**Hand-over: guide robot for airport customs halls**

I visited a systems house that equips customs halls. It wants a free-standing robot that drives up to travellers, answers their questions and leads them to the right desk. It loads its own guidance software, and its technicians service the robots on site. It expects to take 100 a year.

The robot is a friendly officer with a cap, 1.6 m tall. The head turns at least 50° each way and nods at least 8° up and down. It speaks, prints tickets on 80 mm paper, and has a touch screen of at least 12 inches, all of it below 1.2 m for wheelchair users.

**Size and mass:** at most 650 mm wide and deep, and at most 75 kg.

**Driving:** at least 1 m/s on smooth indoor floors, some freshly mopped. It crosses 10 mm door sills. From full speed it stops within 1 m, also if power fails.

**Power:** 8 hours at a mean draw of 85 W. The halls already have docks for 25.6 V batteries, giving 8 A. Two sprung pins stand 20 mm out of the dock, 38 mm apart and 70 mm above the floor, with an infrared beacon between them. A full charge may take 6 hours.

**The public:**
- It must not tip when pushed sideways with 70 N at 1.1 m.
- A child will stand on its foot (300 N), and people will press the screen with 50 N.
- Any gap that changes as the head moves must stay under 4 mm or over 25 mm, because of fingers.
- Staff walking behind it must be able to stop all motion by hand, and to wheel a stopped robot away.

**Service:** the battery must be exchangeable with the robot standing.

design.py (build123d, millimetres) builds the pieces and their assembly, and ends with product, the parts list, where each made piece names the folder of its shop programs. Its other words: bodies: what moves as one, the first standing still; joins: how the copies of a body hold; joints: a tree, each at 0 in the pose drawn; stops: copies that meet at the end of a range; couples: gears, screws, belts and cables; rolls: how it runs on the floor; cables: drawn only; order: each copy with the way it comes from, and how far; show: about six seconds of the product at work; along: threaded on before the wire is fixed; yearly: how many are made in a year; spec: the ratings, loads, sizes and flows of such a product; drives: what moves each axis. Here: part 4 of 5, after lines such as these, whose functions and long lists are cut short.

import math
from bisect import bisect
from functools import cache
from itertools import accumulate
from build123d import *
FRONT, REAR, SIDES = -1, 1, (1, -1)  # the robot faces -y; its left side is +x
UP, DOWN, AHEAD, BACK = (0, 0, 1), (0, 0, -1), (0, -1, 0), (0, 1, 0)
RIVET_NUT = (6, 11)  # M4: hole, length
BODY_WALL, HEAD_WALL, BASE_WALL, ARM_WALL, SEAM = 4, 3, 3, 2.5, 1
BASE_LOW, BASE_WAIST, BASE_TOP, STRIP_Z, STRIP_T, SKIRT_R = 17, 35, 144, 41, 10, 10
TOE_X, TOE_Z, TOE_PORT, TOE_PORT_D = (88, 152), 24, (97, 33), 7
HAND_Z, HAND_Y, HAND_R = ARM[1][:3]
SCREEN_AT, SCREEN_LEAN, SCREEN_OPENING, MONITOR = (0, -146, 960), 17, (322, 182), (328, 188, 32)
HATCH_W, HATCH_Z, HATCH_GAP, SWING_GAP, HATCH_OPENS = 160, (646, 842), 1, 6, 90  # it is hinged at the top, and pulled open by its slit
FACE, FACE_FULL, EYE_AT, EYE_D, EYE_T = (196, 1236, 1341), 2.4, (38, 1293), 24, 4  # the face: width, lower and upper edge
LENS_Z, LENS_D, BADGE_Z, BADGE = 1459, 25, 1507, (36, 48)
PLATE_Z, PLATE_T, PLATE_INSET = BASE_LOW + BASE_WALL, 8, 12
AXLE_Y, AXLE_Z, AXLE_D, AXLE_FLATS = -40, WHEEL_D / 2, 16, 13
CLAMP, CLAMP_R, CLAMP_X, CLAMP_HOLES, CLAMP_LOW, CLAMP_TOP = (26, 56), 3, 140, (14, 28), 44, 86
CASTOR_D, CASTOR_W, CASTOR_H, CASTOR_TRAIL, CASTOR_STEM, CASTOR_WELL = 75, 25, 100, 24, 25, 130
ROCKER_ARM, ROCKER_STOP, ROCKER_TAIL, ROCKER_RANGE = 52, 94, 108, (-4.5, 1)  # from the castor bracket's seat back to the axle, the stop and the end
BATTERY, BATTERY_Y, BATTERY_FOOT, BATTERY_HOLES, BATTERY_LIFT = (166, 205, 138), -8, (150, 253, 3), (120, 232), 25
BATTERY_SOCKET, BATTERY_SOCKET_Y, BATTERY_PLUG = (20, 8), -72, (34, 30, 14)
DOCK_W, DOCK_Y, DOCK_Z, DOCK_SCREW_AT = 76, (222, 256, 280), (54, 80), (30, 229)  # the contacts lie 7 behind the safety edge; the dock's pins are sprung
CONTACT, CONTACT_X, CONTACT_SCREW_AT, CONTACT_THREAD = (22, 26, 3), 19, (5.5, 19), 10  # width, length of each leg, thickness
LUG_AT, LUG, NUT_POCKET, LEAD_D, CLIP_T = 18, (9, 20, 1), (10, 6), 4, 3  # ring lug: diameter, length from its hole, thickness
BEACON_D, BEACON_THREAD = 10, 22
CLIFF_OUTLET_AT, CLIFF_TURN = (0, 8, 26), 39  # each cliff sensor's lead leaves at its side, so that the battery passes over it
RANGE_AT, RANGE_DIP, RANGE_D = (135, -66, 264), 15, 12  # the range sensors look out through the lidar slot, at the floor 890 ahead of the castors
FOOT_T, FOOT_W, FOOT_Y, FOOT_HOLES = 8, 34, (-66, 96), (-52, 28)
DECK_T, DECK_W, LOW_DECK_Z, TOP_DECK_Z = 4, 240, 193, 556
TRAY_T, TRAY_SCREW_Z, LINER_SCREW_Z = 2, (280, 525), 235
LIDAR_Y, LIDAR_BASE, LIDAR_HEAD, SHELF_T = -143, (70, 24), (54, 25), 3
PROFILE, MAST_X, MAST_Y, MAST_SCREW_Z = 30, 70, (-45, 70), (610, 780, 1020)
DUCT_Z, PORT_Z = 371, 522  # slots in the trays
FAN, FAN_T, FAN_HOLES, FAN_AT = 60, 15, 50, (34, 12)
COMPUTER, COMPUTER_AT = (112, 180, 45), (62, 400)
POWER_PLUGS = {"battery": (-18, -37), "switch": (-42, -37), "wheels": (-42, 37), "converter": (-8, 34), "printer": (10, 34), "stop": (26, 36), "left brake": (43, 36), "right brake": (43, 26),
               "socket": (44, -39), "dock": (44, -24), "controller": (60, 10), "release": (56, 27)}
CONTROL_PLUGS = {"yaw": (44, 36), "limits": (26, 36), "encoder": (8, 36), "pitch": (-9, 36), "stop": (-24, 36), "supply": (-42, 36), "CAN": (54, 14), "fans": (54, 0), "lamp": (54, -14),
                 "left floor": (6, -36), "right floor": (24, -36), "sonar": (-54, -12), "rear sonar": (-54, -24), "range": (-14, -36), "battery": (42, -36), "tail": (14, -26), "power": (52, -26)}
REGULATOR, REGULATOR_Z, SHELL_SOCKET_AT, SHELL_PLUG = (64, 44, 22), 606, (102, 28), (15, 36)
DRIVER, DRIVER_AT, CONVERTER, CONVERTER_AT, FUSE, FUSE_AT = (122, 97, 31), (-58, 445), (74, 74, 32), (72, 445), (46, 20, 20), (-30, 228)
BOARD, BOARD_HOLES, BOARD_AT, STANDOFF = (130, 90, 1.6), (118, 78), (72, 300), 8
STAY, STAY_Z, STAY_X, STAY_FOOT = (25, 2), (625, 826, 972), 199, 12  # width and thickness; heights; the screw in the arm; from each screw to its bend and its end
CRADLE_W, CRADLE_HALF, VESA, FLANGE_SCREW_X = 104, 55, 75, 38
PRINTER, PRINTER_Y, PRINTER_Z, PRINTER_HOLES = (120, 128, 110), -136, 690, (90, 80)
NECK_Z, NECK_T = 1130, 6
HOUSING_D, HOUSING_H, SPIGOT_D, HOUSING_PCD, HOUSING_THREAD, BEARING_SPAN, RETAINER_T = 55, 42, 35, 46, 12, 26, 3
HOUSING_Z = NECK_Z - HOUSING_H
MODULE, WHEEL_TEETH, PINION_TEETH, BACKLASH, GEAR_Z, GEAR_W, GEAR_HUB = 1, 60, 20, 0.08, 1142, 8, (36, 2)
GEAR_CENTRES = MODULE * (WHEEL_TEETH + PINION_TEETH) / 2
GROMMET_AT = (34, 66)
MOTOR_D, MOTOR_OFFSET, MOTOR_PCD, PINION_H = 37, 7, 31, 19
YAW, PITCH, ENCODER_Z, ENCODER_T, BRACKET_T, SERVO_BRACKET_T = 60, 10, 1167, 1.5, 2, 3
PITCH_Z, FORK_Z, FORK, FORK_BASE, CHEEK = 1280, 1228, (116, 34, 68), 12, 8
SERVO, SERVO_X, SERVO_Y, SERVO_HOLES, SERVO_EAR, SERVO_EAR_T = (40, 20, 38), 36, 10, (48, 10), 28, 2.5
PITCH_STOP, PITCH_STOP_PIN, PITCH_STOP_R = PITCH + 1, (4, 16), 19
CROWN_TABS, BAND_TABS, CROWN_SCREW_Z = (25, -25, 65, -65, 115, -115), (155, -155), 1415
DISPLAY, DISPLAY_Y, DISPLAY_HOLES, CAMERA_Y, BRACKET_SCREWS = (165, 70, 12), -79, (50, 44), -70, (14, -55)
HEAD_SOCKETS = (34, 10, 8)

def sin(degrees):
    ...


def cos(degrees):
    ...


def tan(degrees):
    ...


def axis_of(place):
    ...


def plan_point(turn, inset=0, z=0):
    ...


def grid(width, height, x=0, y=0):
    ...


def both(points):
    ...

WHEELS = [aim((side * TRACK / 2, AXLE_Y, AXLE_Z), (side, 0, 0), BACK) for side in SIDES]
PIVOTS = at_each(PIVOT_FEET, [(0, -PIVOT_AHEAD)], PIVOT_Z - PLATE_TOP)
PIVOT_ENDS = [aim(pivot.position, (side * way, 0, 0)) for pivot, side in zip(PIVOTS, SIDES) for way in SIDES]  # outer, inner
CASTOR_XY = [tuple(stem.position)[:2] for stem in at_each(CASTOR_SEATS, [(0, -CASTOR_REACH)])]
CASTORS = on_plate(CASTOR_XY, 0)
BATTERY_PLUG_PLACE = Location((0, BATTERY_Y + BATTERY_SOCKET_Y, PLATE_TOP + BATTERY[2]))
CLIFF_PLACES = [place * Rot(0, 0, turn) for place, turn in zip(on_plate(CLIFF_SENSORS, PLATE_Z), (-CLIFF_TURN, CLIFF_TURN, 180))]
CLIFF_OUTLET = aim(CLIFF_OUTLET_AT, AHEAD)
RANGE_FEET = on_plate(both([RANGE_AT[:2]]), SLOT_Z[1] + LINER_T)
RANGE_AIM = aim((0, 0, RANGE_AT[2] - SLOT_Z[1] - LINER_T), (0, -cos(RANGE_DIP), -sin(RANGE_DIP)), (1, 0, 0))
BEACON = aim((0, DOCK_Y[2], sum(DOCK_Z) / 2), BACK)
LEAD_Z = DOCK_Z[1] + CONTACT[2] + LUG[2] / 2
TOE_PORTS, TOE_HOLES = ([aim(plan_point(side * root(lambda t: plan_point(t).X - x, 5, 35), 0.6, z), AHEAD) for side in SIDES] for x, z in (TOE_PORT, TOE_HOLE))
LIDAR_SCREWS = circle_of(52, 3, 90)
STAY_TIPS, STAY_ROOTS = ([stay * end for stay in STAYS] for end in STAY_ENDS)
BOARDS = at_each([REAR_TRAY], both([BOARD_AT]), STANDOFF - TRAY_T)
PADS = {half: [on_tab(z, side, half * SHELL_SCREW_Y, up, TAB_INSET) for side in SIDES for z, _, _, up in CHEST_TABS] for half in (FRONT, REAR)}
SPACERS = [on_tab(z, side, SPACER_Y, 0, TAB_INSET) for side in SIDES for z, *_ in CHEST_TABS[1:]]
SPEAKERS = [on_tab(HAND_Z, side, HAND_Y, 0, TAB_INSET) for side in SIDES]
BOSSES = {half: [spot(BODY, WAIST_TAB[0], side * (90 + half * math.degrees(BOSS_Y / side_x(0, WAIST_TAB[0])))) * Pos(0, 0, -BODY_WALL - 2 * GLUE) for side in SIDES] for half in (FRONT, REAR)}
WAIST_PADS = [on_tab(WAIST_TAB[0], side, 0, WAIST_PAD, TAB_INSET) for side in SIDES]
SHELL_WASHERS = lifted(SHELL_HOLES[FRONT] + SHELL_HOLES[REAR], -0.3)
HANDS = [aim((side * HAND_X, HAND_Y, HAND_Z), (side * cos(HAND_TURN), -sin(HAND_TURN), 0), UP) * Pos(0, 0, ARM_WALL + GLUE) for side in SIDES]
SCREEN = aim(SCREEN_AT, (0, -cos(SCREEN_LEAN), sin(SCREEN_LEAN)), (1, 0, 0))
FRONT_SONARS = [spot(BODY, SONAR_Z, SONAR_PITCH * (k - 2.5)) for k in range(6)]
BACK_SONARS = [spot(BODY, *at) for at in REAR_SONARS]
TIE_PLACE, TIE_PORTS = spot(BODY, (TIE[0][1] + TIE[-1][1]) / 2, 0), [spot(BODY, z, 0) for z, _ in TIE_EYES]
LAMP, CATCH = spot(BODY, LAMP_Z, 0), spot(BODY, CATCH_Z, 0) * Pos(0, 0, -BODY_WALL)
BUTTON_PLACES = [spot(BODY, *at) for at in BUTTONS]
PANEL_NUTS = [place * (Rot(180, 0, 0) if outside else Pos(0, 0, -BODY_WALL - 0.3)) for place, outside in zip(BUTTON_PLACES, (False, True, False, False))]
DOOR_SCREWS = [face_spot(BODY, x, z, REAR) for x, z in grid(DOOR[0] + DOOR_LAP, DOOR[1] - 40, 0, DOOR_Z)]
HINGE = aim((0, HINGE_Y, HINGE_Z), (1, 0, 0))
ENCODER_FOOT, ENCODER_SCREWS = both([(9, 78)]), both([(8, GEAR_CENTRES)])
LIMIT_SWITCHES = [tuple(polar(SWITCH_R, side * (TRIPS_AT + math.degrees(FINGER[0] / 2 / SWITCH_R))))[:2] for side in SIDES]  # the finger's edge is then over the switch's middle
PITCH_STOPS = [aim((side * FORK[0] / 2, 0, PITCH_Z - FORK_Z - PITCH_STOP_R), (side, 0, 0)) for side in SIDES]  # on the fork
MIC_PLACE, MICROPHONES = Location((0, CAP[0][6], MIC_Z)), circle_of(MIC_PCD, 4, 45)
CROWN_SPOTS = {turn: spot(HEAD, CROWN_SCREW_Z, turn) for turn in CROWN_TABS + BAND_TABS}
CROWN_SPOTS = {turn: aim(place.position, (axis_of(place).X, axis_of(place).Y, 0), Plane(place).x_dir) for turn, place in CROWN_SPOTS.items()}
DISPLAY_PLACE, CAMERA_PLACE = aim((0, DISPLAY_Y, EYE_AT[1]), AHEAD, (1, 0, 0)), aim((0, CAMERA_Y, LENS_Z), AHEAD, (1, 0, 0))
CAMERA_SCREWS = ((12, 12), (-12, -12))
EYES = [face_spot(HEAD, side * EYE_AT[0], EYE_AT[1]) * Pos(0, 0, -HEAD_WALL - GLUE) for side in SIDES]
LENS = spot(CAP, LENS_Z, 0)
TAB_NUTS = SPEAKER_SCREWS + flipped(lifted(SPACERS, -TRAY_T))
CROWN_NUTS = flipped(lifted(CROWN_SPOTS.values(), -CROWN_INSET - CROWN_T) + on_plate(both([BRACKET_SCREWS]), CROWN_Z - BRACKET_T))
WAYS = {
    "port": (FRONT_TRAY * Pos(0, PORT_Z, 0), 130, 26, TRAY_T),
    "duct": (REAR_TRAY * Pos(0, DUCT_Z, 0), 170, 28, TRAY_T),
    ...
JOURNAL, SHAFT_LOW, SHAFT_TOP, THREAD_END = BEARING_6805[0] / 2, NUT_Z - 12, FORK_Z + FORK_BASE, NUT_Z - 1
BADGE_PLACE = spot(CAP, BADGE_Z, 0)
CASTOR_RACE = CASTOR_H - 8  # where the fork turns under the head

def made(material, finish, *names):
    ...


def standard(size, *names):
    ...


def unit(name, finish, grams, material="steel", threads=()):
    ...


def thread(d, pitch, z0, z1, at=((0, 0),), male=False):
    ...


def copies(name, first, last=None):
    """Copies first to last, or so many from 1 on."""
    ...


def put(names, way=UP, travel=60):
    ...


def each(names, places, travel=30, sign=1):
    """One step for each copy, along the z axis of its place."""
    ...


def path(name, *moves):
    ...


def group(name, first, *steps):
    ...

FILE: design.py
def pairs(first, second, how):
    count = max(len(names) for names in (first, second) if isinstance(names, list))
    spread = lambda names: names if isinstance(names, list) else [names] * count
    return [[a, b, how] for a, b in zip(spread(first), spread(second))]


def hinge(name, on, moves, at, axis, **more):
    return {"name": name, "type": "hinge", "on": on, "moves": moves, "at": list(at), "axis": list(axis), **more}


WHITE, STEEL_SHEET = "#f2f3f5 paint", "steel DC01"
HUB_MOTOR = "hub servo motor 5 inch, 24 V 150 W, 4 N m, with rubber tyre, Hall sensors, 1024-line encoder and spring-applied brake 4 N m, 7 W"
CASTOR = "swivel castor 75 mm with M10 x 25 stem, double ball race and elastic polyurethane wheel, 60 kg"
GEARMOTOR = "geared DC motor 37 mm, 12 V 6 W, 1:168, 33 rpm, 0.6 N m"
BUS_SERVO = "bus servo 12 V, 30 kg cm, with magnetic encoder, overload release, 6 mm D shaft and mounting grommets"
TOUCH_MONITOR = "open-frame touch monitor 13.3 inch, 12 V 8 W, VESA 75"
F6801 = "flanged ball bearing F6801-2RS, 12 x 21 x 5"

PIECES = {
    **made("ABS", WHITE, "Front shell", "Rear shell", "Service door", "Hatch", "Side panel left", "Side panel right", "Base cover front", "Base cover rear", "Base skirt",
           "Neck bowl", "Head front", "Head rear", "Cap front", "Cap rear"),
    **made("PETG", WHITE, "Screen surround", "Collar front", "Collar rear", "Toe window left", "Toe window right"),
    **made("ABS", "#f2f3f5 plastic", "Speaker grille", "Sonar sleeve", "Shell boss"),
    **made("ABS", "#8f9298 plastic", "Sleeve left", "Sleeve right"),
    **made("ABS", "#a9acb1 plastic", "Liner floor", "Liner roof", "Liner wall"),
    **made("ABS", "black plastic", "Tie", "Speaker ring"),
    **made("PETG", "black plastic", "Cap peak", "Hatch frame", "Hatch knuckle", "Range mount"),
    **made("PETG", "#d9b44a paint", "Cap band", "Cap badge"),
    **made("acrylic", "#ffffff plastic", "Face window"),  # opal, lit from behind
    **made("acrylic", "clear", "Eye lens"),  # a round display is bonded to its back, and draws iris, pupil and lid
    **made("acrylic", "#101014 plastic", "Camera window"),  # smoked: the camera sees through it
    **made("rubber EPDM", "#2c2d33 rubber", "Toe pad", "Rocker buffer", "Damping pad", "Damping washer"),
    **made("foam", "dark grey foam", "Crown gasket"),
    **made("acetal (POM)", "black plastic", "Dock block", "Panel spacer", "Bowl hub"),
    **made("free-cutting steel 11SMnPb30", "blackened steel", "Yaw wheel", "Stop collar", "Stop post", "Rocker post"),
    **made("aluminium 6061-T6", "aluminium", "Battery stud", "Axle block", "Axle cap", "Pivot block", "Castor block", "Edge carrier", "Carrier spacer", "Lidar shelf", "Neck plate", "Neck housing", "Bearing retainer",
           "Inner spacer", "Outer spacer", "Nut spacer", "Pitch fork", "Toe post", "Toe plate"),
    **made("aluminium 6063-T6", "aluminium", "Mast"),
    **made("aluminium 5052-H32", "aluminium", "Head yoke", "Crown plate", "Display bracket", "Camera bracket", "Encoder bracket", "Computer tray", "Board tray"),  # softer than the clinch nuts
    **made("mild steel S235", "dark grey paint", "Foot bar", "Frame post", "Waist plate", "Waist arm", "Low deck", "Top deck"),
    **made("structural steel S355", "zinc steel", "Chassis plate", "Castor bracket", "Rocker cap"),
    **made(STEEL_SHEET, "zinc steel", "Chest bulkhead", "Arm stay", "Screen cradle", "Printer shelf", "Servo bracket"),
    **made("stainless steel 303", "stainless steel", "Neck shaft", "Pitch pin"),
    **made("brass C360", "brass", "Yaw pinion"),
    **made("brass C260", "nickel", "Dock contact"),
    **made("FR4", "green plastic", "Power board", "Controller board"),
    # Screws and set screws are bought with a locking patch to DIN 267-28, which is not drawn
    **standard("ISO4762 M3x10", "Motor screw"),
    **standard("ISO4762 M3x25", "Band screw"),
    **standard("ISO4762 M4x16", "Housing screw"),
    **standard("ISO4762 M4x30", "Liner screw"),
    **standard("ISO4762 M5x60", "Dock screw"),
    **standard("ISO4762 M6x10", "Battery screw"),
    **standard("ISO4762 M6x16", "Stud screw"),
    **standard("ISO4762 M6x20", "Castor bracket screw"),
    **standard("ISO4762 M6x35", "Stop screw"),
    **standard("ISO4762 M6x40", "Axle screw"),
    **standard("ISO4762 M6x50", "Rocker screw"),
    **standard("ISO4762 M8x16", "Frame screw"),
    **standard("ISO7380 M3x6", "Speaker screw", "Board screw", "Encoder screw", "Pin screw", "Display screw", "Camera screw"),
    **standard("ISO7380 M3x8", "Lidar screw", "Bracket screw", "Servo screw"),
    **standard("ISO7380 M3x16", "Servo bracket screw"),
    **standard("ISO7380 M4x6", "Flange screw", "Crown screw"),
    **standard("ISO7380 M4x8", "Shelf screw", "Cover screw", "Computer screw", "Unit screw", "Printer screw", "Door screw", "Lug screw"),
    **standard("ISO7380 M4x10", "Monitor screw"),
    **standard("ISO7380 M4x12", "Retainer screw", "Tray screw"),
    **standard("ISO7380 M4x20", "Fan screw"),
    **standard("ISO7380 M5x8", "Stay tip screw"),
    **standard("ISO7380 M5x10", "Skirt screw"),
    **standard("ISO7380 M5x20", "Shell screw"),
    **standard("ISO7380 M6x10", "Bulkhead screw", "Stay root screw"),
    **standard("ISO7380 M6x20", "Block screw", "Toe screw"),
    **standard("ISO7380 M8x20", "Mast screw"),
    **standard("ISO10642 M3x8", "Head screw"),
    **standard("ISO10642 M3x10", "Contact screw"),
    **standard("ISO10642 M3x30", "Panel screw"),
    **standard("ISO10642 M4x40", "Bowl screw"),
    **standard("ISO10642 M5x30", "Carrier screw"),
    **standard("ISO4026 M4x4", "Pin set screw"),
    **standard("ISO4026 M3x5", "Pinion set screw"),
    **standard("ISO4026 M6x8", "Wheel set screw"),
    **standard("ISO4026 M5x6", "Fork set screw"),
    **standard("ISO2338 3x28", "Hinge pin"),
    **standard("ISO2338 4x16", "Pivot dowel"),
    **standard("ISO2338 8x50", "Stop finger"),
    **standard("ISO7040 M6", "Pivot nut"),
    **standard("ISO7040 M10", "Castor nut"),
    **standard("INSERT M4x4", "Door insert"),
    **standard("INSERT M4x6", "Liner insert"),
    **standard("CLINCH M3", "Tab nut", "Crown nut"),
    **standard("CLINCH M4", "Tray nut", "Flange nut", "Lug nut"),
    **standard("CLINCH M5", "Clinch nut"),
    **standard("STANDOFF M3x8", "Standoff"),
    **standard("BEARING 6805", "Neck bearing outer ring", "Neck bearing inner ring"),
    **standard("MAGNET 6x2", "Catch magnet"),
    "Encoder magnet": unit("NdFeB disc magnet 6 x 3, diametrically magnetised", "chrome", 0.6),
    "Pitch stop pin": unit("hardened dowel pin ISO 8734 4 x 16, type A", "steel", 1.6),
    "Diamond pin": unit("hardened diamond locating pin, shank 4 m6 x 9, head 3.97 x 7", "steel", 1.4),
    "Ticket lamp": unit("LED lamp 5 mm, 12 V, with resistor and leads", "#b9bcc0 plastic", 1, "PC"),
    "Grommet": unit("rubber grommet for a 12 mm hole in 6 mm plate", "black rubber", 1, "rubber"),
    **{f"{name.title()} trim": unit(f"rubber edge trim, cut for a {length} x {width} opening", "black rubber", length // 20, "rubber") for name, (_, length, width, _) in WAYS.items() if name != "neck"},
    "Shoulder bolt": unit("shoulder screw ISO 7379 8 x 40, M6", "blackened steel", 22, threads=thread(6, 1, -40, -51, male=True)),
    "Pivot bush": unit("flanged sintered bronze bush 8 x 10 x 10, oiled", "bronze", 3, "bronze"),
    "Tolerance ring": unit("tolerance ring 25 x 26.5 x 10, torque limiting, slips at 4 N m", "steel", 2),
    "Rivet nut": unit("blind rivet nut M4, knurled, flush head, grip 2 to 4", "zinc steel", 1, threads=thread(4, 0.7, -5, -RIVET_NUT[1])),
    "Slot nut": unit("slot nut M6 for slot 8", "zinc steel", 8, threads=thread(6, 1, -0.6, -7.8)),
    "Neck nut": unit("lock nut KMK 5, M25 x 1.5, with its own locking insert", "steel", 28, threads=thread(25, 1.5, 0, -9)),
    "Panel nut": unit("panel nut M22 x 1", "zinc steel", 6, threads=thread(22, 1, 0, -5)),
    "Pitch bearing outer ring": unit(F6801, "steel", 5),
    "Pitch bearing inner ring": unit(F6801, "steel", 2),
    "Hub motor stator": unit(HUB_MOTOR, "steel", 1300),
    "Hub motor brake": unit(HUB_MOTOR, "steel", 320),
    "Hub motor rotor": unit(HUB_MOTOR, "aluminium", 980, "aluminium"),
    "Hub motor tyre": unit(HUB_MOTOR, "black rubber", 220, "rubber"),
    "Castor head": unit(CASTOR, "zinc steel", 110, threads=thread(10, 1.5, CASTOR_H, CASTOR_H + CASTOR_STEM, male=True)),
    "Castor fork": unit(CASTOR, "zinc steel", 170),
    "Castor wheel": unit(CASTOR, "grey plastic", 100, "TPU"),
    "Ring lug": unit("crimp ring lug DIN 46234, M4, for 2.5 mm2, tinned", "nickel", 2, "copper"),
    "Lead clip": unit("P-clip for a 4 mm cable, M5", "black plastic", 1, "PA6"),
    "Battery": unit("lithium iron phosphate battery 25.6 V 30 Ah with BMS protection, thermistor, RS-485 gauge, recessed socket and mounting feet", "#24527a plastic", 7000, "ABS"),
    "Battery plug": unit("keyed angle plug, 2 power poles of 50 A and 4 signal poles", "black plastic", 35, "PA6"),
    "Shell socket": unit("panel connector M12, 17 poles, keyed", "nickel", 14, "brass", thread(12, 1, -10, 0, male=True) + thread(12, 1, 4, 13, male=True)),
    "Shell plug": unit("cable connector M12, 17 poles, keyed, with knurled coupling nut", "black plastic", 20, "PA6", thread(12, 1, 0, 10)),
    "Base strip": unit("miniature safety edge 10 x 12, EPDM, made up as a ring, with 8k2 end resistor", "#2c2d33 rubber", 200, "rubber EPDM"),
    "Main fuse": unit("bolt-down fuse 30 A 58 V in holder", "black plastic", 45, "PA6"),
    "Wheel driver": unit("two-channel hub servo driver 24 V (48 V at most), 15 A rated and 30 A peak, CAN", "dark grey paint", 430, "aluminium"),
    "Converter": unit("DC-DC converter 24 V to 12 V 10 A", "aluminium", 300, "aluminium"),
    "Printer regulator": unit("buck-boost DC-DC converter, 18 to 36 V in, 24 V 3 A out", "aluminium", 110, "aluminium"),
    "Navigation computer": unit("fanless navigation computer 12 V 15 W with inertial sensor, CAN and Ethernet", "dark grey paint", 1100, "aluminium"),
    "Interaction computer": unit("fanless interaction computer 12 V 15 W with Wi-Fi and 2 x 10 W audio amplifier", "dark grey paint", 1100, "aluminium"),
    "Fan": unit("fan 60 x 15, 12 V 1 W", "black plastic", 40, "PBT"),
    "Lidar": unit("planar lidar 30 m, 5 V 2 W", "#0c0c10 plastic", 190, "PC", thread(3, 0.5, 0, 7, LIDAR_SCREWS)),
    "Sonar": unit("sealed ultrasonic sensor 16 mm, 5 V, RS-485", "#6d7076 plastic", 10, "aluminium"),
    "Cliff sensor": unit("optical cliff sensor M12, 12 V, NPN open collector, side exit", "black plastic", 25, "brass", thread(12, 1, 0, PLATE_T, male=True)),
    "Range sensor": unit("time-of-flight range sensor 12 mm, 4 m, 100 Hz, 5 V, RS-485", "black plastic", 8, "PC"),
    "Dock receiver": unit("infrared dock beacon receiver M10, 5 V", "black plastic", 3, "PC", thread(BEACON_D, 1, 0, 2 - BEACON_THREAD, male=True)),
    "Toe sensor": unit("infrared obstacle sensor 7 mm, 5 V, open collector", "black plastic", 3, "PC"),
    "Limit switch": unit("inductive proximity switch M8, 12 V, 2 mm range, NPN open collector", "nickel", 12, "brass", thread(8, 1, -14, 20, male=True)),
    "Monitor": unit(TOUCH_MONITOR, "#25272b paint", 1600, threads=thread(4, 0.7, -MONITOR[2], 10 - MONITOR[2], grid(VESA, VESA))),
    "Monitor glass": unit(TOUCH_MONITOR, "#8c93a3 plastic", 120, "glass"),
    "Ticket printer": unit("front-loading kiosk thermal printer 80 mm with cutter and paper roll, 24 V 2 A", "dark grey plastic", 1300, threads=thread(4, 0.7, 0, 9, grid(*PRINTER_HOLES))),
    "Speaker": unit("loudspeaker 2 inch, 4 ohm 10 W", "black paint", 130),
    "Tie microphone": unit("microphone module 10 mm, USB 5 V", "chrome", 5, "aluminium"),
    "Tie microphone mesh": unit("microphone module 10 mm, USB 5 V", "black plastic", 1, "PC"),
    "Tie camera": unit("document camera module 18 mm, USB 5 V", "chrome", 12, "aluminium"),
    "Tie camera lens": unit("document camera module 18 mm, USB 5 V", "black plastic", 2, "glass"),
    "Stop button": unit("emergency stop button 22 mm, 40 mm mushroom head, latching, two break contacts, 24 V 3 A", "#c0281e plastic", 55, "PA6", thread(22, 1, 0, -16, male=True)),
    "Release button": unit("flush push button 22 mm, momentary, two make contacts, 24 V 3 A", "#24527a plastic", 35, "PA6", thread(22, 1, 0, -16, male=True)),
    "Main switch": unit("battery isolator switch for a 22 mm hole, 48 V 50 A", "black plastic", 90, "PA6", thread(22, 1, 8, -BODY_WALL, male=True)),
    "Charging socket": unit("charging socket 22 mm, 3 poles, 30 V 10 A", "nickel", 35, "brass", thread(22, 1, 0, -16, male=True)),
    "Yaw motor": unit(GEARMOTOR, "steel", 190, threads=thread(3, 0.5, 0, -7, both([(MOTOR_PCD / 2, MOTOR_OFFSET)]))),
    "Yaw motor shaft": unit(GEARMOTOR, "steel", 9),
    "Yaw encoder": unit("absolute magnetic encoder module 12 bit, 5 V", "black plastic", 5, "PA6", thread(3, 0.5, 0, -5, both([(ENCODER_SCREWS[0][0], 0)]))),
    "Pitch servo": unit(BUS_SERVO, "black plastic", 62, "aluminium"),
    "Pitch servo shaft": unit(BUS_SERVO, "steel", 5),
    "Servo grommet": unit(BUS_SERVO, "black rubber", 0.3, "rubber"),
    "Face light": unit("LED light panel 5 V 2 W, with driver for two round LCDs and USB hub", "#dfe9f5 plastic", 90, "PC", thread(3, 0.5, 0, 6, grid(*DISPLAY_HOLES))),
    "Eye display": unit("round colour LCD 1 inch, SPI, 5 V 0.2 W", "#2f6f9f plastic", 3, "glass"),
    "Camera": unit("face camera module, USB 5 V, M12 lens", "black plastic", 25, "PC", thread(3, 0.5, 0, 6, CAMERA_SCREWS)),
    "Microphone array": unit("four-microphone ring, USB 5 V", "black plastic", 25, "PC"),
}

LEFT, RIGHT = (1, 0, 0), (-1, 0, 0)
HANDED = (("left", LEFT, 1), ("right", RIGHT, 2))
CASTOR_NAMES = ("front left", "front right", "rear left", "rear right")
HEAD_PARTS = ["Head yoke-1", "Crown plate-1", "Display bracket-1", "Face light-1", "Camera bracket-1", "Camera-1", "Microphone array-1", "Head front-1", "Head rear-1", "Face window-1", "Cap peak-1",
              "Cap band-1", "Cap front-1", "Cap rear-1", "Camera window-1", "Cap badge-1", "Pitch servo shaft-1", "Pin set screw-1", "Crown trim-1", "Crown gasket-1"]
HEAD_COUNTS = {"Pitch pin": 2, "Pitch bearing inner ring": 2, "Pin screw": 6, "Crown screw": 4, "Display screw": 4, "Camera screw": 2, "Bracket screw": 2, "Crown nut": 10, "Eye lens": 2, "Eye display": 2, "Head screw": 6, "Band screw": 2}
BODIES = {
    "chassis": ["Chassis plate-1"],
    **{f"{hand} wheel": [f"Hub motor rotor-{k}", f"Hub motor tyre-{k}"] for hand, _, k in HANDED},
    **{f"{hand} rocker": [*(f"{name}-{k}" for name in ("Axle block", "Axle cap", "Hub motor stator", "Hub motor brake", "Castor bracket", "Castor head", "Castor nut")),
                          *copies("Axle screw", 4 * k - 3, 4 * k), *copies("Castor bracket screw", 4 * k - 3, 4 * k), *copies("Pivot bush", 2 * k - 1, 2 * k)] for hand, _, k in HANDED},
    **{f"{name} fork": [f"Castor fork-{k}"] for k, name in enumerate(CASTOR_NAMES, 1)},
    **{f"{name} castor": [f"Castor wheel-{k}"] for k, name in enumerate(CASTOR_NAMES, 1)},
    "hatch": ["Hatch-1", "Hatch knuckle-1", "Catch magnet-1", *copies("Hinge pin", 2)],
    "pinion": ["Yaw pinion-1", "Yaw motor shaft-1", "Pinion set screw-1", "Encoder magnet-1"],
    "neck": ["Neck shaft-1", "Inner spacer-1", "Neck nut-1", "Yaw wheel-1", "Wheel set screw-1", "Stop finger-1", "Pitch fork-1", "Fork set screw-1", "Servo bracket-1", "Pitch servo-1",
             "Nut spacer-1", "Tolerance ring-1", "Stop collar-1", "Neck bowl-1", "Bowl hub-1", *copies("Bowl screw", 2), *copies("Pitch stop pin", 2), *copies("Servo grommet", 4),
             *copies("Neck bearing inner ring", 2), *copies("Pitch bearing outer ring", 2), *copies("Servo bracket screw", 2), *copies("Servo screw", 4)],
    "head": HEAD_PARTS + [copy for name, count in HEAD_COUNTS.items() for copy in copies(name, count)],
}

JOINS = [
    *pairs(copies("Frame post", 4), copies("Foot bar", 2) * 2, "weld"),  # MIG fillet welds
    *pairs(copies("Frame post", 4), copies("Waist plate", 2) * 2, "weld"),
    *pairs(copies("Frame post", 4), "Low deck-1", "weld"),
    *pairs(copies("Frame post", 4), "Top deck-1", "weld"),
    *pairs(copies("Frame post", 2), copies("Waist arm", 2), "weld"),
    *pairs(copies("Pivot bush", 4), ["Axle block-1"] * 2 + ["Axle block-2"] * 2, "press"),
    *pairs(copies("Pivot dowel", 2) + copies("Diamond pin", 2), copies("Pivot block", 2) * 2, "press"),
    *pairs(copies("Rocker buffer", 4), copies("Rocker post", 2) + copies("Rocker cap", 2), "glue"),
    *pairs("Base strip-1", copies("Edge carrier", 2), "glue"),  # by its self-adhesive foot
    *pairs(copies("Lug nut", 2), copies("Dock contact", 2), "press"),
    *pairs(["Toe window left-1", "Toe window right-1"], "Base skirt-1", "glue"),
    *pairs(copies("Toe sensor", 2), ["Toe window left-1", "Toe window right-1"], "glue"),
    *pairs(copies("Toe pad", 2), copies("Toe plate", 2), "glue"),
    ["Battery plug-1", "Battery-1", "press"],  # its contacts grip; it pulls off by hand
    *pairs(copies("Range mount", 2), "Liner roof-1", "glue"),
    *pairs(copies("Range sensor", 2), copies("Range mount", 2), "glue"),
    *pairs(["Liner floor-1", "Liner roof-1"], "Liner wall-1", "glue"),
    *pairs(copies("Liner insert", 2), "Liner wall-1", "press"),  # knurled inserts are melted in, here and below
    *pairs(copies("Rivet nut", 8), [f"Frame post-{k}" for k in (1, 1, 2, 2, 4, 4, 3, 3)], "crimp"),
    *pairs(copies("Tray nut", 8), "Computer tray-1", "press"),  # clinch nuts and standoffs lock in the sheet by their knurl and undercut
    *pairs(copies("Standoff", 8) + copies("Tray nut", 9, 16), "Board tray-1", "press"),
    *pairs(copies("Clinch nut", 18) + copies("Tab nut", 12) + copies("Tray nut", 17, 18), "Chest bulkhead-1", "press"),
    *pairs(copies("Flange nut", 8), ["Screen cradle-1"] * 4 + ["Printer shelf-1"] * 4, "press"),
    *pairs(copies("Crown nut", 10), ["Crown plate-1"] * 8 + ["Display bracket-1"] * 2, "press"),
    *pairs(copies("Damping pad", 12), "Chest bulkhead-1", "glue"),
    *pairs(copies("Damping pad", 13, 14), copies("Waist arm", 2), "glue"),
    *pairs(["Port trim-1", "Duct trim-1", "Low trim-1", "Deck trim-1", "Cradle trim-1", "Grommet-1", "Crown trim-1"],
           ["Computer tray-1", "Board tray-1", "Board tray-1", "Top deck-1", "Screen cradle-1", "Neck plate-1", "Crown plate-1"], "glue"),
    *pairs(["Screen surround-1", "Hatch frame-1", "Ticket lamp-1", "Tie-1", "Tie microphone-1", "Tie camera-1", "Collar front-1", *copies("Sonar sleeve", 6), *copies("Shell boss", 2)], "Front shell-1", "glue"),
    *pairs(["Collar rear-1", *copies("Sonar sleeve", 7, 9), *copies("Shell boss", 3, 4)], "Rear shell-1", "glue"),
    *pairs(copies("Sonar", 9), copies("Sonar sleeve", 9), "glue"),  # soft silicone: they push out from behind
    *pairs(copies("Door insert", 4), "Rear shell-1", "press"),
    *pairs(["Hatch knuckle-1", "Catch magnet-1"], "Hatch-1", "glue"),
    ["Catch magnet-2", "Hatch frame-1", "glue"],
    *pairs(copies("Hinge pin", 2), "Hatch knuckle-1", "glue"),
    *[[name, f"Side panel {hand}-1", "glue"] for hand, _, k in HANDED for name in (f"Speaker ring-{k}", f"Speaker grille-{k}")],
    *[[f"Sleeve {hand}-1", f"Side panel {hand}-1", "glue"] for hand, _, _ in HANDED],  # tape that peels, to reach the panel's screws
    ["Stop finger-1", "Stop collar-1", "press"],
    *pairs("Tolerance ring-1", ["Neck shaft-1", "Yaw wheel-1"], "press"),  # the ring's waves give the interference
    *pairs(copies("Pitch stop pin", 2), "Pitch fork-1", "press"),
    ["Encoder magnet-1", "Yaw motor shaft-1", "glue"],
    *pairs(copies("Neck bearing outer ring", 2), "Neck housing-1", "press"),
    *pairs(copies("Neck bearing inner ring", 2), "Neck shaft-1", "press"),
    *pairs(copies("Pitch bearing outer ring", 2), "Pitch fork-1", "press"),
    *pairs(copies("Pitch bearing inner ring", 2), copies("Pitch pin", 2), "press"),  # a j6 push fit against the pin's shoulder
    *pairs(["Face window-1", "Cap peak-1"], "Head front-1", "glue"),
    *pairs(copies("Eye lens", 2), "Face window-1", "glue"),
    *pairs(copies("Eye display", 2), copies("Eye lens", 2), "glue"),  # optically clear film
    *pairs(["Microphone array-1", "Cap front-1", "Cap rear-1"], "Crown gasket-1", "glue"),
    *pairs(["Cap rear-1", "Cap band-1", "Camera window-1", "Cap badge-1"], "Cap front-1", "glue"),
    ["Cap rear-1", "Cap band-1", "glue"],
]

JOINTS = [
    *[hinge(f"{hand} suspension", "chassis", f"{hand} rocker", PIVOTS[k - 1].position, LEFT, range=list(ROCKER_RANGE), holds_by="load") for hand, _, k in HANDED],  # the floor under its two wheels sets it
    *[hinge(f"{hand} wheel", f"{hand} rocker", f"{hand} wheel", WHEELS[k - 1].position, LEFT) for hand, _, k in HANDED],
    *[hinge(f"{name} swivel", on, f"{name} fork", (x, y, CASTOR_RACE - 4), UP) for name, on, (x, y) in zip(CASTOR_NAMES, ("left rocker", "right rocker", "chassis", "chassis"), CASTOR_XY)],
    *[hinge(f"{name} castor", f"{name} fork", f"{name} castor", (x, y + CASTOR_TRAIL, CASTOR_D / 2), LEFT) for name, (x, y) in zip(CASTOR_NAMES, CASTOR_XY)],
    hinge("hatch", "chassis", "hatch", HINGE.position, RIGHT, range=[0, HATCH_OPENS], holds_by="hand"),  # it falls shut, and the magnets keep it so
    hinge("head yaw", "chassis", "neck", (0, 0, HOUSING_Z + HOUSING_H / 2), UP, range=[-YAW, YAW]),  # the controller's; switches and stop posts lie beyond it
    hinge("yaw pinion", "chassis", "pinion", (0, GEAR_CENTRES, NECK_Z), UP),
    hinge("head pitch", "neck", "head", (0, 0, PITCH_Z), LEFT, range=[-PITCH_STOP, PITCH_STOP]),
]


def castor(k):
    return [f"Castor head-{k}", f"Castor fork-{k}", f"Castor wheel-{k}"]


def chassis_steps():
    steps = [{"put": ["Chassis plate-1"]}, put(copies("Cliff sensor", 3))]
    for _, _, k in HANDED:
        steps += [group(f"pivot block {k}", f"Pivot block-{k}", put([f"Pivot dowel-{k}", f"Diamond pin-{k}"], DOWN, 15)), put(f"@pivot block {k}")]
    steps += [put(copies("Castor block", 2) + copies("Rocker post", 2) + copies("Battery stud", 2)), put(copies("Block screw", 16), DOWN, 25), put(copies("Rocker buffer", 2) + copies("Stud screw", 2))]
    for _, way, k in HANDED:
        steps += [
            group(f"rocker {k}", f"Axle block-{k}", *each(copies("Pivot bush", 2 * k - 1, 2 * k), PIVOT_ENDS[2 * k - 2:], 15)), put(f"@rocker {k}"),
            put(f"Shoulder bolt-{k}", way, 55), put(f"Pivot nut-{k}", -Vector(way), 15),
            put([f"Hub motor {part}-{k}" for part in ("stator", "brake", "rotor", "tyre")], UP, 120),
        ]
    for k in range(1, len(CASTORS) + 1):
        steps += [group(f"castor {k}", f"Castor bracket-{k}", put(castor(k), DOWN), put(f"Castor nut-{k}")), put(f"@castor {k}", UP, 120)]
    return steps + [
        put(copies("Axle cap", 2)), put(copies("Axle screw", 8), UP, 70), put(copies("Castor bracket screw", 16)),
        put(copies("Rocker buffer", 3, 4)), put(copies("Rocker cap", 2)), put(copies("Rocker screw", 2)),
        put(copies("Toe post", 4)), put(copies("Block screw", 17, 20), DOWN, 25), put(copies("Toe plate", 2)), put(copies("Toe screw", 4)), put(copies("Toe pad", 2)),
    ]


ORDER = chassis_steps() + [
    put("Base skirt-1", DOWN), put(copies("Skirt screw", 12), DOWN, 20),
    put(["Toe window left-1", "Toe window right-1"]), put(copies("Toe sensor", 2), AHEAD, 20),
    put(copies("Carrier spacer", 10)), put(copies("Edge carrier", 2), UP, 120), put(copies("Carrier screw", 10)), put("Base strip-1", UP, 120),
    *[group(f"contact {k}", f"Dock contact-{k}", put(f"Lug nut-{k}", DOWN, 10)) for _, _, k in HANDED],
    group("dock", "Dock block-1", put("@contact 1"), put("@contact 2"), put(copies("Contact screw", 4) + ["Dock receiver-1"], BACK, 25), put(copies("Ring lug", 2)), put(copies("Lug screw", 2))),
    put("@dock"), put(copies("Lead clip", 2)), put(copies("Dock screw", 2), UP, 70),
    group("lower frame", copies("Foot bar", 2), put(copies("Frame post", 4)), put(copies("Waist plate", 2), UP, 430), put("Low deck-1", UP, 380), put("Top deck-1"), *[put(f"Waist arm-{k}", way) for _, way, k in HANDED],
          put(copies("Rivet nut", 4), AHEAD, 15), put(copies("Rivet nut", 5, 8), BACK, 15), put("Deck trim-1", UP, 15), *each(copies("Damping pad", 13, 14), WAIST_PADS, 10), put("Shell socket-1", DOWN, 20)),
    put("@lower frame", UP, 180), put(copies("Frame screw", 4), UP, 200),
    # The battery comes out forward, over the base strip, with the robot standing and its front shell and front cover off.
    path("Battery-1", (0, -20, 0), (0, 0, BATTERY_LIFT), (0, -400, 0)), put(copies("Battery screw", 2), UP, 15), path("Battery plug-1", (0, 0, 10), (0, -80, 0)),
    group("lidar", "Lidar shelf-1", put("Lidar-1"), put(copies("Lidar screw", 3), DOWN, 15)), put("@lidar", AHEAD, 150), put(copies("Shelf screw", 3), UP, 15),
    group("liner", "Liner wall-1", put(copies("Liner insert", 2), BACK, 15), put("Liner floor-1", DOWN, 15), put("Liner roof-1", UP, 15),
          put(copies("Range mount", 2), UP, 15), put(copies("Range sensor", 2), -axis_of(RANGE_AIM), 35)),
    path("@liner", (0, 0, 40), (0, -200, 0)), put(copies("Liner screw", 2), BACK, 35),
    put(copies("Fan", 2)), put(copies("Fan screw", 4)), put(copies("Mast", 4)), put(copies("Mast screw", 4), DOWN, 25),
    group("computer tray", "Computer tray-1", put(copies("Tray nut", 8), BACK, 15), put("Port trim-1", AHEAD, 15)), put("@computer tray", AHEAD, 120), put(copies("Tray screw", 4), AHEAD, 15),
    put(["Navigation computer-1", "Interaction computer-1"], AHEAD), put(copies("Computer screw", 8), AHEAD, 15),
    group("board tray", "Board tray-1", put(copies("Standoff", 8) + copies("Tray nut", 9, 16), AHEAD, 15), put(["Duct trim-1", "Low trim-1"], BACK, 15)),
    put("@board tray", BACK), put(copies("Tray screw", 5, 8), BACK, 15),
    put(["Wheel driver-1", "Converter-1", "Main fuse-1", "Power board-1", "Controller board-1"], BACK), put(copies("Unit screw", 8) + copies("Board screw", 8), BACK, 15),
    group("bulkhead", "Chest bulkhead-1", *each(copies("Clinch nut", 18), PADS[FRONT] + PADS[REAR] + STAY_TIPS, 10, -1), *each(copies("Damping pad", 12), PADS[FRONT] + PADS[REAR], 10),
          *each(copies("Tab nut", 12), TAB_NUTS, 10), *each(copies("Speaker", 2), SPEAKERS, 20, -1), *each([copies("Speaker screw", 4), copies("Speaker screw", 5, 8)], SPEAKERS, 35, -1),
          put(copies("Tray nut", 17, 18), AHEAD, 15), put("Printer regulator-1", BACK), put(copies("Unit screw", 9, 10), BACK, 15)),
    *[put(copies("Slot nut", 6)[k::3], UP, NECK_Z + 20 - z) for k, z in enumerate(MAST_SCREW_Z)],
    *[put(copies("Slot nut", 7, 12)[k::3], UP, NECK_Z + 20 - z) for k, z in enumerate(STAY_Z)],
    put("@bulkhead", AHEAD, 130), put(copies("Bulkhead screw", 6), AHEAD, 15),
    *[put(copies(name, 3 * k - 2, 3 * k), way, 12) for _, side, k in HANDED for name, way in (("Arm stay", BACK), ("Stay tip screw", BACK), ("Stay root screw", side))],
    group("printer", "Printer shelf-1", put(copies("Flange nut", 5, 8), AHEAD, 10), put("Ticket printer-1"), put(copies("Printer screw", 4), DOWN, 15)), put("@printer", AHEAD),
    group("screen", "Screen cradle-1", put(copies("Flange nut", 4), AHEAD, 10), put("Cradle trim-1", -axis_of(SCREEN), 10),
          put(["Monitor-1", "Monitor glass-1"], axis_of(SCREEN)), put(copies("Monitor screw", 4), -axis_of(SCREEN), 12)), put("@screen", AHEAD),
    put(copies("Flange screw", 8), BACK, 15),
    group("neck", "Neck housing-1", put(["Neck bearing outer ring-1", "Neck bearing inner ring-1"], DOWN), put(["Outer spacer-1", "Inner spacer-1"], DOWN),
          put(["Neck bearing outer ring-2", "Neck bearing inner ring-2"], DOWN), put("Bearing retainer-1", DOWN), put(copies("Retainer screw", 3), DOWN, 20),
          put("Neck plate-1"), put(copies("Housing screw", 3) + copies("Stop post", 2) + ["Grommet-1"]), put(copies("Stop screw", 2)), put(copies("Limit switch", 2), DOWN, 30),
          put("Neck shaft-1", UP, 80), put("Nut spacer-1", DOWN, 25), put("Neck nut-1", DOWN, 25), put(["Yaw motor-1", "Yaw motor shaft-1"], DOWN), put(copies("Motor screw", 2)),
          *[put(name, UP, 110) for name in ("Tolerance ring-1", "Yaw wheel-1", "Stop collar-1")], put("Wheel set screw-1", BACK, 9), put("Stop finger-1", AHEAD, 20),
          put("Yaw pinion-1"), put("Pinion set screw-1", (cos(180 / PINION_TEETH), sin(180 / PINION_TEETH), 0), 10), put("Encoder magnet-1"),
          group("encoder", "Encoder bracket-1", put("Yaw encoder-1", DOWN, 15), put(copies("Encoder screw", 2))), put("@encoder"), put(copies("Encoder screw", 3, 4))),
    put("@neck", UP, 90), put(copies("Mast screw", 5, 8)),
    path("Base cover front-1", (0, 0, 12), (0, -300, 0)), put("Base cover rear-1", BACK, 300), put(copies("Cover screw", 8), UP, 15),
    group("hatch", "Hatch-1", put("Catch magnet-1", -axis_of(CATCH), 10), put("Hatch knuckle-1", BACK, 20),
          group("hatch frame", "Hatch frame-1", put("Catch magnet-2", axis_of(CATCH), 10)), put("@hatch frame", BACK, 40), put("Hinge pin-1", LEFT, 35), put("Hinge pin-2", RIGHT, 35)),
    group("front shell", "Front shell-1", put("@hatch", BACK, 80), put("Screen surround-1", BACK, 80), put("Ticket lamp-1", -axis_of(LAMP), 10), put("Tie-1", AHEAD, 20), put("Collar front-1", UP, 30),
          *each([["Tie microphone-1", "Tie microphone mesh-1"], ["Tie camera-1", "Tie camera lens-1"]], TIE_PORTS),
          *each(copies("Sonar sleeve", 6), FRONT_SONARS), *each(copies("Sonar", 6), FRONT_SONARS),
          *each(copies("Shell boss", 2), BOSSES[FRONT], 15, -1)),
    put("@front shell", AHEAD, 300), put("Shell plug-1", DOWN, 20),
    *each(copies("Damping washer", 6), SHELL_WASHERS, 15), *each(copies("Shell screw", 6), SHELL_WASHERS),
    group("rear shell", "Rear shell-1", put("Collar rear-1", UP, 30), *each(copies("Sonar sleeve", 7, 9), BACK_SONARS), *each(copies("Sonar", 7, 9), BACK_SONARS), *each(copies("Door insert", 4), DOOR_SCREWS, 10),
          *each(["Stop button-1", "Main switch-1", "Charging socket-1", "Release button-1"], PANEL_NUTS, 45), *each(copies("Panel nut", 4), PANEL_NUTS, 40, -1),
          *each(copies("Shell boss", 3, 4), BOSSES[REAR], 15, -1)),
    put("@rear shell", BACK, 300),
    *each(copies("Damping washer", 7, 12), SHELL_WASHERS[6:], 15), *each(copies("Shell screw", 7, 12), SHELL_WASHERS[6:]),
    put("Service door-1", BACK), *each(copies("Door screw", 4), DOOR_SCREWS, 15),
    *each(copies("Panel spacer", 4), SPACERS), put("Side panel left-1", LEFT), put("Side panel right-1", RIGHT), *each(copies("Panel screw", 4), SPACERS, 35),
    put("Sleeve left-1", LEFT), put("Sleeve right-1", RIGHT), *each(copies("Speaker ring", 2), HANDS), *each(copies("Speaker grille", 2), HANDS),
    group("servo", "Servo bracket-1", put(["Pitch servo-1", "Pitch servo shaft-1", *copies("Servo grommet", 4)], LEFT, 45), put(copies("Servo screw", 4), LEFT, 12)),
    group("pitch", "Pitch fork-1", *[put([f"Pitch bearing outer ring-{k}", f"Pitch bearing inner ring-{k}"], way, 15) for _, way, k in HANDED],
          *each(copies("Pitch stop pin", 2), PITCH_STOPS, 15), put("Head yoke-1", UP, 70),
          # The pins are pressed while the fork is empty, with a sleeve behind each inner ring. The servo then comes in from the back, and its shaft slides into the left pin.
          *[step for _, way, k in HANDED for step in (put(f"Pitch pin-{k}", way, 35), put(copies("Pin screw", 3 * k - 2, 3 * k), way, 12))],
          path("@servo", (-15, 0, 0), (0, 70, 0)), put(copies("Servo bracket screw", 2), DOWN, 20), put("Pin set screw-1", UP, 10),
          put("Bowl hub-1", DOWN), put("Neck bowl-1", DOWN), put(copies("Bowl screw", 2), DOWN, 45)),
    put("@pitch", UP, 50), put("Fork set screw-1", BACK, 12),
    group("display", "Display bracket-1", put(copies("Crown nut", 9, 10), DOWN, 10), put("Face light-1", AHEAD), put(copies("Display screw", 4), BACK, 12)),
    group("camera", "Camera bracket-1", put("Camera-1", AHEAD), put(copies("Camera screw", 2), BACK, 12)),
    group("crown", "Crown plate-1", *each(copies("Crown nut", 8), CROWN_NUTS, 10)),
    put("@crown"), put(copies("Crown screw", 4) + ["Crown trim-1"], UP, 15), put("@display", AHEAD), put("@camera"), put(copies("Bracket screw", 2), UP, 15),
    group("face", "Head front-1", put("Face window-1", BACK, 40), *each(copies("Eye lens", 2), EYES, 10), *each(copies("Eye display", 2), EYES, 10, -1), put("Cap peak-1", AHEAD, 110)),
    put("@face", AHEAD, 160), put("Head rear-1", BACK, 160), *each(copies("Head screw", 6), [CROWN_SPOTS[turn] for turn in CROWN_TABS], 12),
    group("cap", "Cap band-1", put("Cap front-1", AHEAD, 130), put("Cap rear-1", BACK, 130), put("Camera window-1", axis_of(LENS), 10), put("Cap badge-1", axis_of(BADGE_PLACE), 10),
          put("Crown gasket-1", DOWN, 200), put("Microphone array-1", DOWN, 200)),
    put("@cap", UP, 90), *each(copies("Band screw", 2), [CROWN_SPOTS[turn] for turn in BAND_TABS], 35),
]


# ------------------------------------------------------------------ wiring
def cable(d, colour, *corners, body="chassis"):
    """A cable along straight runs, with a bend at each corner. A name among the corners gives the body from there on."""
    points, bodies = [], []
    for corner in corners:
        if isinstance(corner, str):
            body = corner
        else:
            points.append(Vector(corner))
            bodies.append(body)
    ways = [(b - a).normalized() for a, b in zip(points, points[1:])]
    through = [(bodies[0], points[0], ways[0])]
    for on, point, before, after in zip(bodies[1:], points[1:], ways, ways[1:]):
        reach = max(3.4 * d * tan(before.get_angle(after) / 2), 2)
        through += [(on, point - before * reach, before), (on, point + after * reach, after)]
    through.append((bodies[-1], points[-1], ways[-1]))
    return {"d": d, "finish": f"{colour} rubber", "through": [[on, [round(v, 1) for v in at], [round(v, 3) for v in way]] for on, at, way in through]}


def behind(place, *depths):
    return [(place * Pos(0, 0, -depth)).position for depth in depths]


def power_plug(name, out=26, shift=0):
    u, v = POWER_PLUGS[name]
    return behind(BOARDS[0] * Pos(u + shift, v, BOARD[2]), 0, -out)


def control_plug(name, out=22, shift=0):
    u, v = CONTROL_PLUGS[name]
    return behind(BOARDS[1] * Pos(u + shift, v, BOARD[2]), 0, -out)


LOW_Z = FUSE_AT[1]
PORT_Y, PORT_TOP, FRONT_LANE, REAR_LANE = -58, COMPUTER_AT[1] + COMPUTER[1] / 2, 61, 74
DRIVER_LOW, CONVERTER_LOW = DRIVER_AT[1] - DRIVER[1] / 2, CONVERTER_AT[1] - CONVERTER[1] / 2


def port(x):
    """From a socket on top of a computer into the duct between the trays."""
    return (x, PORT_Y, PORT_TOP), (x, PORT_Y, PORT_Z), (x, -12, PORT_Z)


def front_riser(x, lane, z):
    return *port(x), (lane, 24, PORT_Z), (lane, FRONT_LANE, PORT_Z), (lane, FRONT_LANE, z)


def into_duct(plug, x, y):
    return *plug, (x, plug[1].Y, DUCT_Z - 5), (x, y, DUCT_Z - 5)


def rear_riser(name, lane, z, shift=0):
    plug = control_plug(name, shift=shift)
    return *into_duct(plug, min(plug[0].X, 74), REAR_LANE), (lane, REAR_LANE, 500), (lane, REAR_LANE, z)


def battery_lead(x, z):
    """From the battery's plug up through the low deck."""
    start = (BATTERY_PLUG_PLACE * Pos(x, BATTERY_PLUG[1] / 2, BATTERY_PLUG[2] / 2)).position
    return start, (x, 24, start.Z), (x, 24, z)


def to_shell_socket(lane, z, u, v):
    x, y = SHELL_SOCKET_AT[0] + u, SHELL_SOCKET_AT[1] + v
    return (lane, y, z), (x, y, z), (x, y, TOP_DECK_Z + 10)


def from_shell_plug(z, u, v):
    """Round the edge of the computer tray, to the front shell."""
    x, y = SHELL_SOCKET_AT[0] + u, SHELL_SOCKET_AT[1] + v
    return (x, y, TOP_DECK_Z - 4 - SHELL_PLUG[1]), (x, y, z), (170, y, z), (170, -90, z)


def head_socket(x, out):
    return behind(DISPLAY_PLACE * Pos(x, 0, 0), HEAD_SOCKETS[2], out)


def through_neck(x, y):
    """Up the hollow shaft, with a length below it that takes the twist."""
    return (x, y, 1010), "neck", (x, y, SHAFT_TOP - 8)


def from_below(name, shift, side, x, y):
    """From the controller down past the battery into the base."""
    plug = control_plug(name, shift=shift)
    gap, z = min(plug[0].X + shift, 64) - shift, LOW_Z - 7
    return *plug, (gap, plug[1].Y, z), (gap, y, z), (side * x, y, z), (side * x, y, 110)


def to_toe(side, high, low, x, y):
    """Over the rocker, round the toe post and down in front of it, then along the castor's well, clear of the battery's way out."""
    return (side * 122, -45, high), (side * 112, -75, high), (side * 112, y, high), (side * x, y, high), (side * x, y, low), (side * 76, -158, low)


SWITCH_BACK = [BUTTON_PLACES[1] * Pos(side * 9, 0, 0) for side in SIDES]

# Leads of 2 to 4 mm are sheathed cables with all their cores, and so are the thicker ones but for the battery's and the wheel driver's.
# The plugs on boards and units, the ties every 100 mm on trays and masts, and the spare length that lets a shell come away are not drawn
# Breaks: the battery and the front shell have one plug each; the rear shell's leads unplug from the boards, behind the door.
#   Two leads pass the neck shaft. Each ends in a keyed JST GH plug, 8 x 4 mm, that goes through the bore beside the other lead.
# Rails
#   25.6 V, 30 A: battery > main fuse 30 A > power board > main switch > power board (4 mm2 single cores).
#   29.2 V, 8 A charge: socket and dock, each through an ideal diode of its own (0.2 W) > fuse F3 > the battery's side of the main switch. Neither inlet can make the other live.
#   25.6 V drives, 12.5 A rated and 30 A peak: power board, relays K1 and K2 in series > wheel driver. The controller works each relay by itself and reads the voltage behind it.
#     K2 closes once R1 and its resetting fuse F5 have charged the driver; if that takes over a second, K1 opens again. Above 33 V, Q6 leads braking energy (48 J a stop) into R13 and R14.
#   25.6 V, 0.7 A: power board, fuse F4 > the stop button's first contact > both relay coils and both brake coils. A live charging cord holds both relays off and the brakes on.
#   25.6 V, 0.6 A: the battery's side of the main switch, fuse F6 > release button > both brake coils. While it is held the robot can be wheeled, with the stop pressed, the switch off
#     or the controller dead. The robot shuts down with a tenth of its charge left, which lifts the brakes for five hours; the charger lifts them too.
#   25.6 V, 2.5 A: power board, fuse F2 > regulator > 24 V, 2 A > ticket printer.     25.6 V, 6 A: power board, fuse F1 > converter.
#   12 V, 10 A: converter > both computers (1.3 A each; the monitor's 0.7 A passes through one) and the controller board (3 A).
#   12 V head drives, 2.5 A peak: controller board, through the stop button's second contact > bridge U5 and the servo's plug.
#   5 V, 1 A: regulator on the controller board > sonars, toe and range sensors, dock receiver, yaw encoder.     5 V USB, 2.5 A: computers > lidar, face, cameras, microphones.
# Drives and inputs
#   hub motors with Hall sensors and encoders: wheel driver, one 6 mm cable each, out of the axle
#   wheel brakes: power board, switch Q3, plugs "left brake" and "right brake", on two cores of the motor cables; they close without power, and stop the robot from 1.2 m/s in 0.5 m, or 0.8 m on a mopped floor
#   yaw motor: bridge U5, plug "yaw"     yaw encoder: plug "encoder"     limit switches, which also set the zero after a slip: plug "limits"     pitch servo and its encoder: plug "pitch", up the neck shaft
#   stop button: plug "stop" on each board     release button: plug "release"     fans: switch Q1, plug "fans"     ticket lamp: switch Q2, plug "lamp"     release of the drives, relay and charger voltages: plug "power"
#   RS-485: plugs "sonar", "rear sonar", "range" and "battery" (its gauge)     front cliff and toe sensors: plugs "left floor" and "right floor"
#   rear cliff sensor, dock receiver and the safety edge, at a touch of which the controller drops both relays and the brakes: plug "tail"
#   CAN: controller board, wheel driver and navigation computer     lidar: navigation computer
#   monitor, printer, speakers, tie camera and microphone, and the face's hub with eyes, camera and microphones: interaction computer, which has Ethernet to the other
CABLES = [
    cable(5, "red", *battery_lead(-10, LOW_Z), (20, 62, LOW_Z), (20, 103, LOW_Z), (-7, 103, LOW_Z)),
    cable(5, "red", (-53, 103, LOW_Z), (-84, 103, LOW_Z), (-84, 150, LOW_Z), *power_plug("battery", 53, -3.6)[::-1]),
    cable(5, "black", *battery_lead(0, LOW_Z + 6), (28, 56, LOW_Z + 6), (28, 128, LOW_Z + 6), (-58, 128, LOW_Z - 2), *power_plug("battery", 31, 3.6)[::-1]),
    *[cable(5, "red", *power_plug("switch", 62, side * 3.6), (-4 - 6 * side, 165, 420), (48 - 8 * side, 166, 590), *behind(back, 70, 34)) for side, back in zip(SIDES, SWITCH_BACK)],
    cable(3, "grey", *battery_lead(10, LOW_Z - 7), (32, 48, LOW_Z - 7), (32, 116, LOW_Z - 7), *control_plug("battery", 19, -2)[::-1]),
    cable(3, "grey", *power_plug("controller", 50), *control_plug("power", 50)[::-1]),
    *[cable(5, colour, *power_plug("wheels", 34, side * 3.6), (x, 108, 382), (x, 108, DRIVER_LOW)) for side, x, colour in zip(SIDES, (-40, -28), ("black", "red"))],
    *[cable(6, "black", f"{hand} rocker", (side * (CLAMP_X - CLAMP[0] / 2), AXLE_Y, AXLE_Z), (side * 100, AXLE_Y, AXLE_Z), "chassis", (side * 100, FOOT_HOLES[0], 125), (side * 100, FOOT_HOLES[0], 170),
            (side * 144, -28, 170), (side * 102, 14, 170), (side * 93, 12, 260), (side * 93, 12, 300),
            (x, 22, DUCT_Z + 3), (x, 106, DUCT_Z + 3), (x, 106, DRIVER_LOW)) for (hand, _, _), side, x in zip(HANDED, SIDES, (-10, -68))],
    *[cable(3, "yellow", *power_plug(f"{hand} brake", out), (-115, 97 + out, z), (x, 97 + out, z), (x, 106, DRIVER_LOW - 3)) for (hand, _, _), out, x, z in zip(HANDED, (54, 34), (-10, -68), (390, 391))],
    cable(5, "red", *power_plug("converter", 44), (-64, 141, 384), (40, 141, 384), (40, 106, 384), (40, 106, CONVERTER_LOW)),
    cable(4, "red", (102, 112, CONVERTER_LOW), (102, 112, 385), (114, 123, 365), *control_plug("supply", 26)[::-1]),
    *[cable(4, "red", (x, 104, CONVERTER_LOW), (x, 104, DUCT_Z + 6), (x, 20, DUCT_Z + 6), (to, -14, 480), (to, -14, PORT_Z), *port(to)[1::-1]) for x, to in ((64, 50), (54, -9))],
    cable(4, "red", *into_duct(power_plug("printer"), -76, REAR_LANE), (-38, REAR_LANE, 500), (-38, REAR_LANE, 665), (-14, -50, 665), (-14, -50, REGULATOR_Z + REGULATOR[1] / 2)),
    cable(4, "red", (14, -50, REGULATOR_Z + REGULATOR[1] / 2), (14, -50, 730), (14, PRINTER_Y + PRINTER[1] / 2, 730)),
    cable(4, "yellow", *power_plug("stop", 40), (-100, 140, 560), (-20, 120, 700), (-4, 100, 960), *behind(BUTTON_PLACES[0] * Pos(4, 0, 0), 62, 34)),
    cable(4, "yellow", *control_plug("stop", 40), (96, 140, 560), (20, 120, 700), (4, 100, 960), *behind(BUTTON_PLACES[0] * Pos(-4, 0, 0), 62, 34)),
    cable(6, "black", *behind(BUTTON_PLACES[2], 34, 66), (-60, 176, 560), (-100, 160, 330), *power_plug("socket", 60)[::-1]),
    cable(4, "yellow", *power_plug("release", 46), (-112, 146, 560), (-30, 128, 700), (-12, 118, 900), *behind(BUTTON_PLACES[3], 62, 34)),
    *[cable(LEAD_D, colour, (side * CONTACT_X, DOCK_Y[2] - LUG_AT - LUG[1], LEAD_Z), (side * CONTACT_X, 160, LEAD_Z), (x, 102, 100), (x, 102, 155), (x - 46, 128, 200), (x - 52, 128, 240),
            *power_plug("dock", 31, -side * 2.5)[::-1]) for side, x, colour in zip(SIDES, (-44, -50), ("red", "black"))],
    *[cable(3, "grey", *control_plug("tail", 34, shift), (56 - shift, 131, 195), (56 - shift, 102, 160), (56 - shift, 102, 110), *end) for shift, end in (
        (5, ((0, 170, 100), *behind(CLIFF_PLACES[2] * CLIFF_OUTLET, 20, 0))), (0, ((11, 186, 104), *behind(BEACON, 66, 20))),
        (-5, ((30, 180, 104), (44, 228, 92), *(plan_point(171, inset, z) for inset, z in ((50, 30.5), (6.5, 30.5), (6.5, STRIP_Z))))))],
    *[cable(3, "grey", *control_plug("range", 16, -2 * side), (66 + 2 * side, 113, LOW_Z + 4), (66 + 2 * side, 44, LOW_Z + 4), (side * 60, 44, 284), (side * RANGE_AT[0], 30, 284), *behind(foot * RANGE_AIM, 56, 28))
      for side, foot in zip(SIDES, RANGE_FEET)],
    cable(4, "violet", *control_plug("CAN", 30, -2), (-18, 114, 372), (-18, 114, DRIVER_LOW)),
    cable(4, "violet", *into_duct(control_plug("CAN", 34, 2), 16, 4), (38, 4, 480), (38, 4, PORT_Z), *port(38)[1::-1]),
    cable(5, "blue", (30, PORT_Y, 310), (30, PORT_Y, 285), (-30, PORT_Y, 285), (-30, PORT_Y, 310)),
    cable(4, "blue", (0, LIDAR_Y + LIDAR_BASE[0] / 2, 208), (0, 4, 208), (24, 4, 480), (24, 4, PORT_Z), *port(24)[1::-1]),
    cable(3, "grey", *rear_riser("sonar", 38, 596), *to_shell_socket(38, 596, -2, 2)),
    cable(3, "grey", *from_shell_plug(496, 2, 2), *behind(FRONT_SONARS[-1] * Pos(4, 0, 0), 44, 22)),
    cable(3, "grey", *control_plug("rear sonar", 36), (128, 140, 470), *behind(BACK_SONARS[0] * Pos(-4, 0, 0), 50, 22)),
    *[cable(3, "grey", *behind(a * Pos(4, 0, 0), 22, 44), *behind(b * Pos(-4, 0, 0), 44, 22)) for chain in (FRONT_SONARS, BACK_SONARS) for a, b in zip(chain, chain[1:])],
    *[cable(3, "grey", *from_below(name, -4, side, 105, 23), (side * 130, 23, 110), *to_toe(side, 118, PLATE_Z + CLIFF_OUTLET_AT[2], 86, -139), (place * CLIFF_OUTLET).position)
      for name, side, place in zip(("left floor", "right floor"), SIDES, CLIFF_PLACES)],
    *[cable(3, "grey", *from_below(name, 0, side, 104, 29), (side * 136, 29, 104), *to_toe(side, 112, TOE_PORT[1], 89, -135), (side * 68, -200, TOE_PORT[1]), *behind(toe, 24, 16))
      for name, side, toe in zip(("left floor", "right floor"), SIDES, TOE_PORTS)],
    *[cable(2.5, "black", *into_duct(control_plug("fans", 26, -side), 10 + 2 * side, REAR_LANE), (side * 42, 67, 520), (side * 42, 67, 568), (side * 42, FAN_AT[1] + FAN / 2, 568)) for side in SIDES],
    cable(2, "black", *rear_riser("lamp", 30, 600), *to_shell_socket(30, 600, 2, 2)),
    cable(2, "black", *from_shell_plug(491, 2, -2), (20, -150, 560), *behind(LAMP, 50, BODY_WALL + 1.1)),
    cable(4, "red", *rear_riser("yaw", 6, 1000), (6, 47, 1035), (6, 47, NECK_Z - 60)),
    *[cable(3, "grey", *rear_riser("limits", 16 + 2 * side, 1020, -2 * side), (x, y, 1050), (x, y, NECK_Z - 14)) for side, (x, y) in zip(SIDES, LIMIT_SWITCHES)],
    cable(3, "grey", *rear_riser("encoder", 26, 1090), (*GROMMET_AT, 1120), (*GROMMET_AT, 1150), (34, GEAR_CENTRES, ENCODER_Z - 3), (12, GEAR_CENTRES, ENCODER_Z - 3)),
    cable(3, "red", *rear_riser("pitch", 34, 900), *through_neck(-3, 3), (-3, 3, 1252), (-28, 10, 1256), (-28, 10, PITCH_Z), (SERVO_X - SERVO[2], 10, PITCH_Z)),
    cable(4, "blue", *front_riser(-14, 12, 880), *through_neck(2, -2), (2, -2, 1260), "head", (0, DISPLAY_Y + 34, 1256), *head_socket(0, 34)[::-1]),
    cable(3, "blue", "head", *head_socket(-7, 36), (-4, -3, 1365), (-4, -3, LENS_Z), (0, -40, LENS_Z), CAMERA_PLACE.position),
    cable(3, "blue", "head", *head_socket(7, 36), (4, 3, 1365), (4, 3, 1500), *behind(MIC_PLACE, 40, 6)),
    *[cable(2, "blue", "head", *head_socket(side * 14, 22), (side * 92, DISPLAY_Y + 22, EYE_AT[1]), (side * 92, DISPLAY_Y - 20, EYE_AT[1]), *behind(eye, 22, EYE_T + 3)) for side, eye in zip(SIDES, EYES)],

    cable(7, "black", *front_riser(-30, -10, 937), *behind(SCREEN, MONITOR[2] + 48, MONITOR[2])),
    *[cable(3, "blue", *front_riser(x, lane, z), *to_shell_socket(lane, z, u, -2)) for x, lane, z, u in ((-37, -18, 600, -2), (-41, -23, 605, 2))],
    *[cable(3, "blue", *from_shell_plug(z, -2, v), (184 + v, -100, 600), (184 + v, -84, 1000), (160 + v, -78, 1072 + v), *behind(eye, 34, 16)) for z, v, eye in zip((486, 481), (2, -2), TIE_PORTS)],
    cable(4, "blue", *front_riser(-46, -29, 750), (-29, PRINTER_Y + PRINTER[1] / 2, 750)),
    *[cable(3, "white", *front_riser(x, lane, 620 + 5 * side), (side * 40, 12, 640), (side * 120, 12, HAND_Z), *behind(speaker, 70, TRAY_T + 30)) for side, x, lane, speaker in zip(SIDES, (-51, -55), (-34, -38), SPEAKERS)],
]
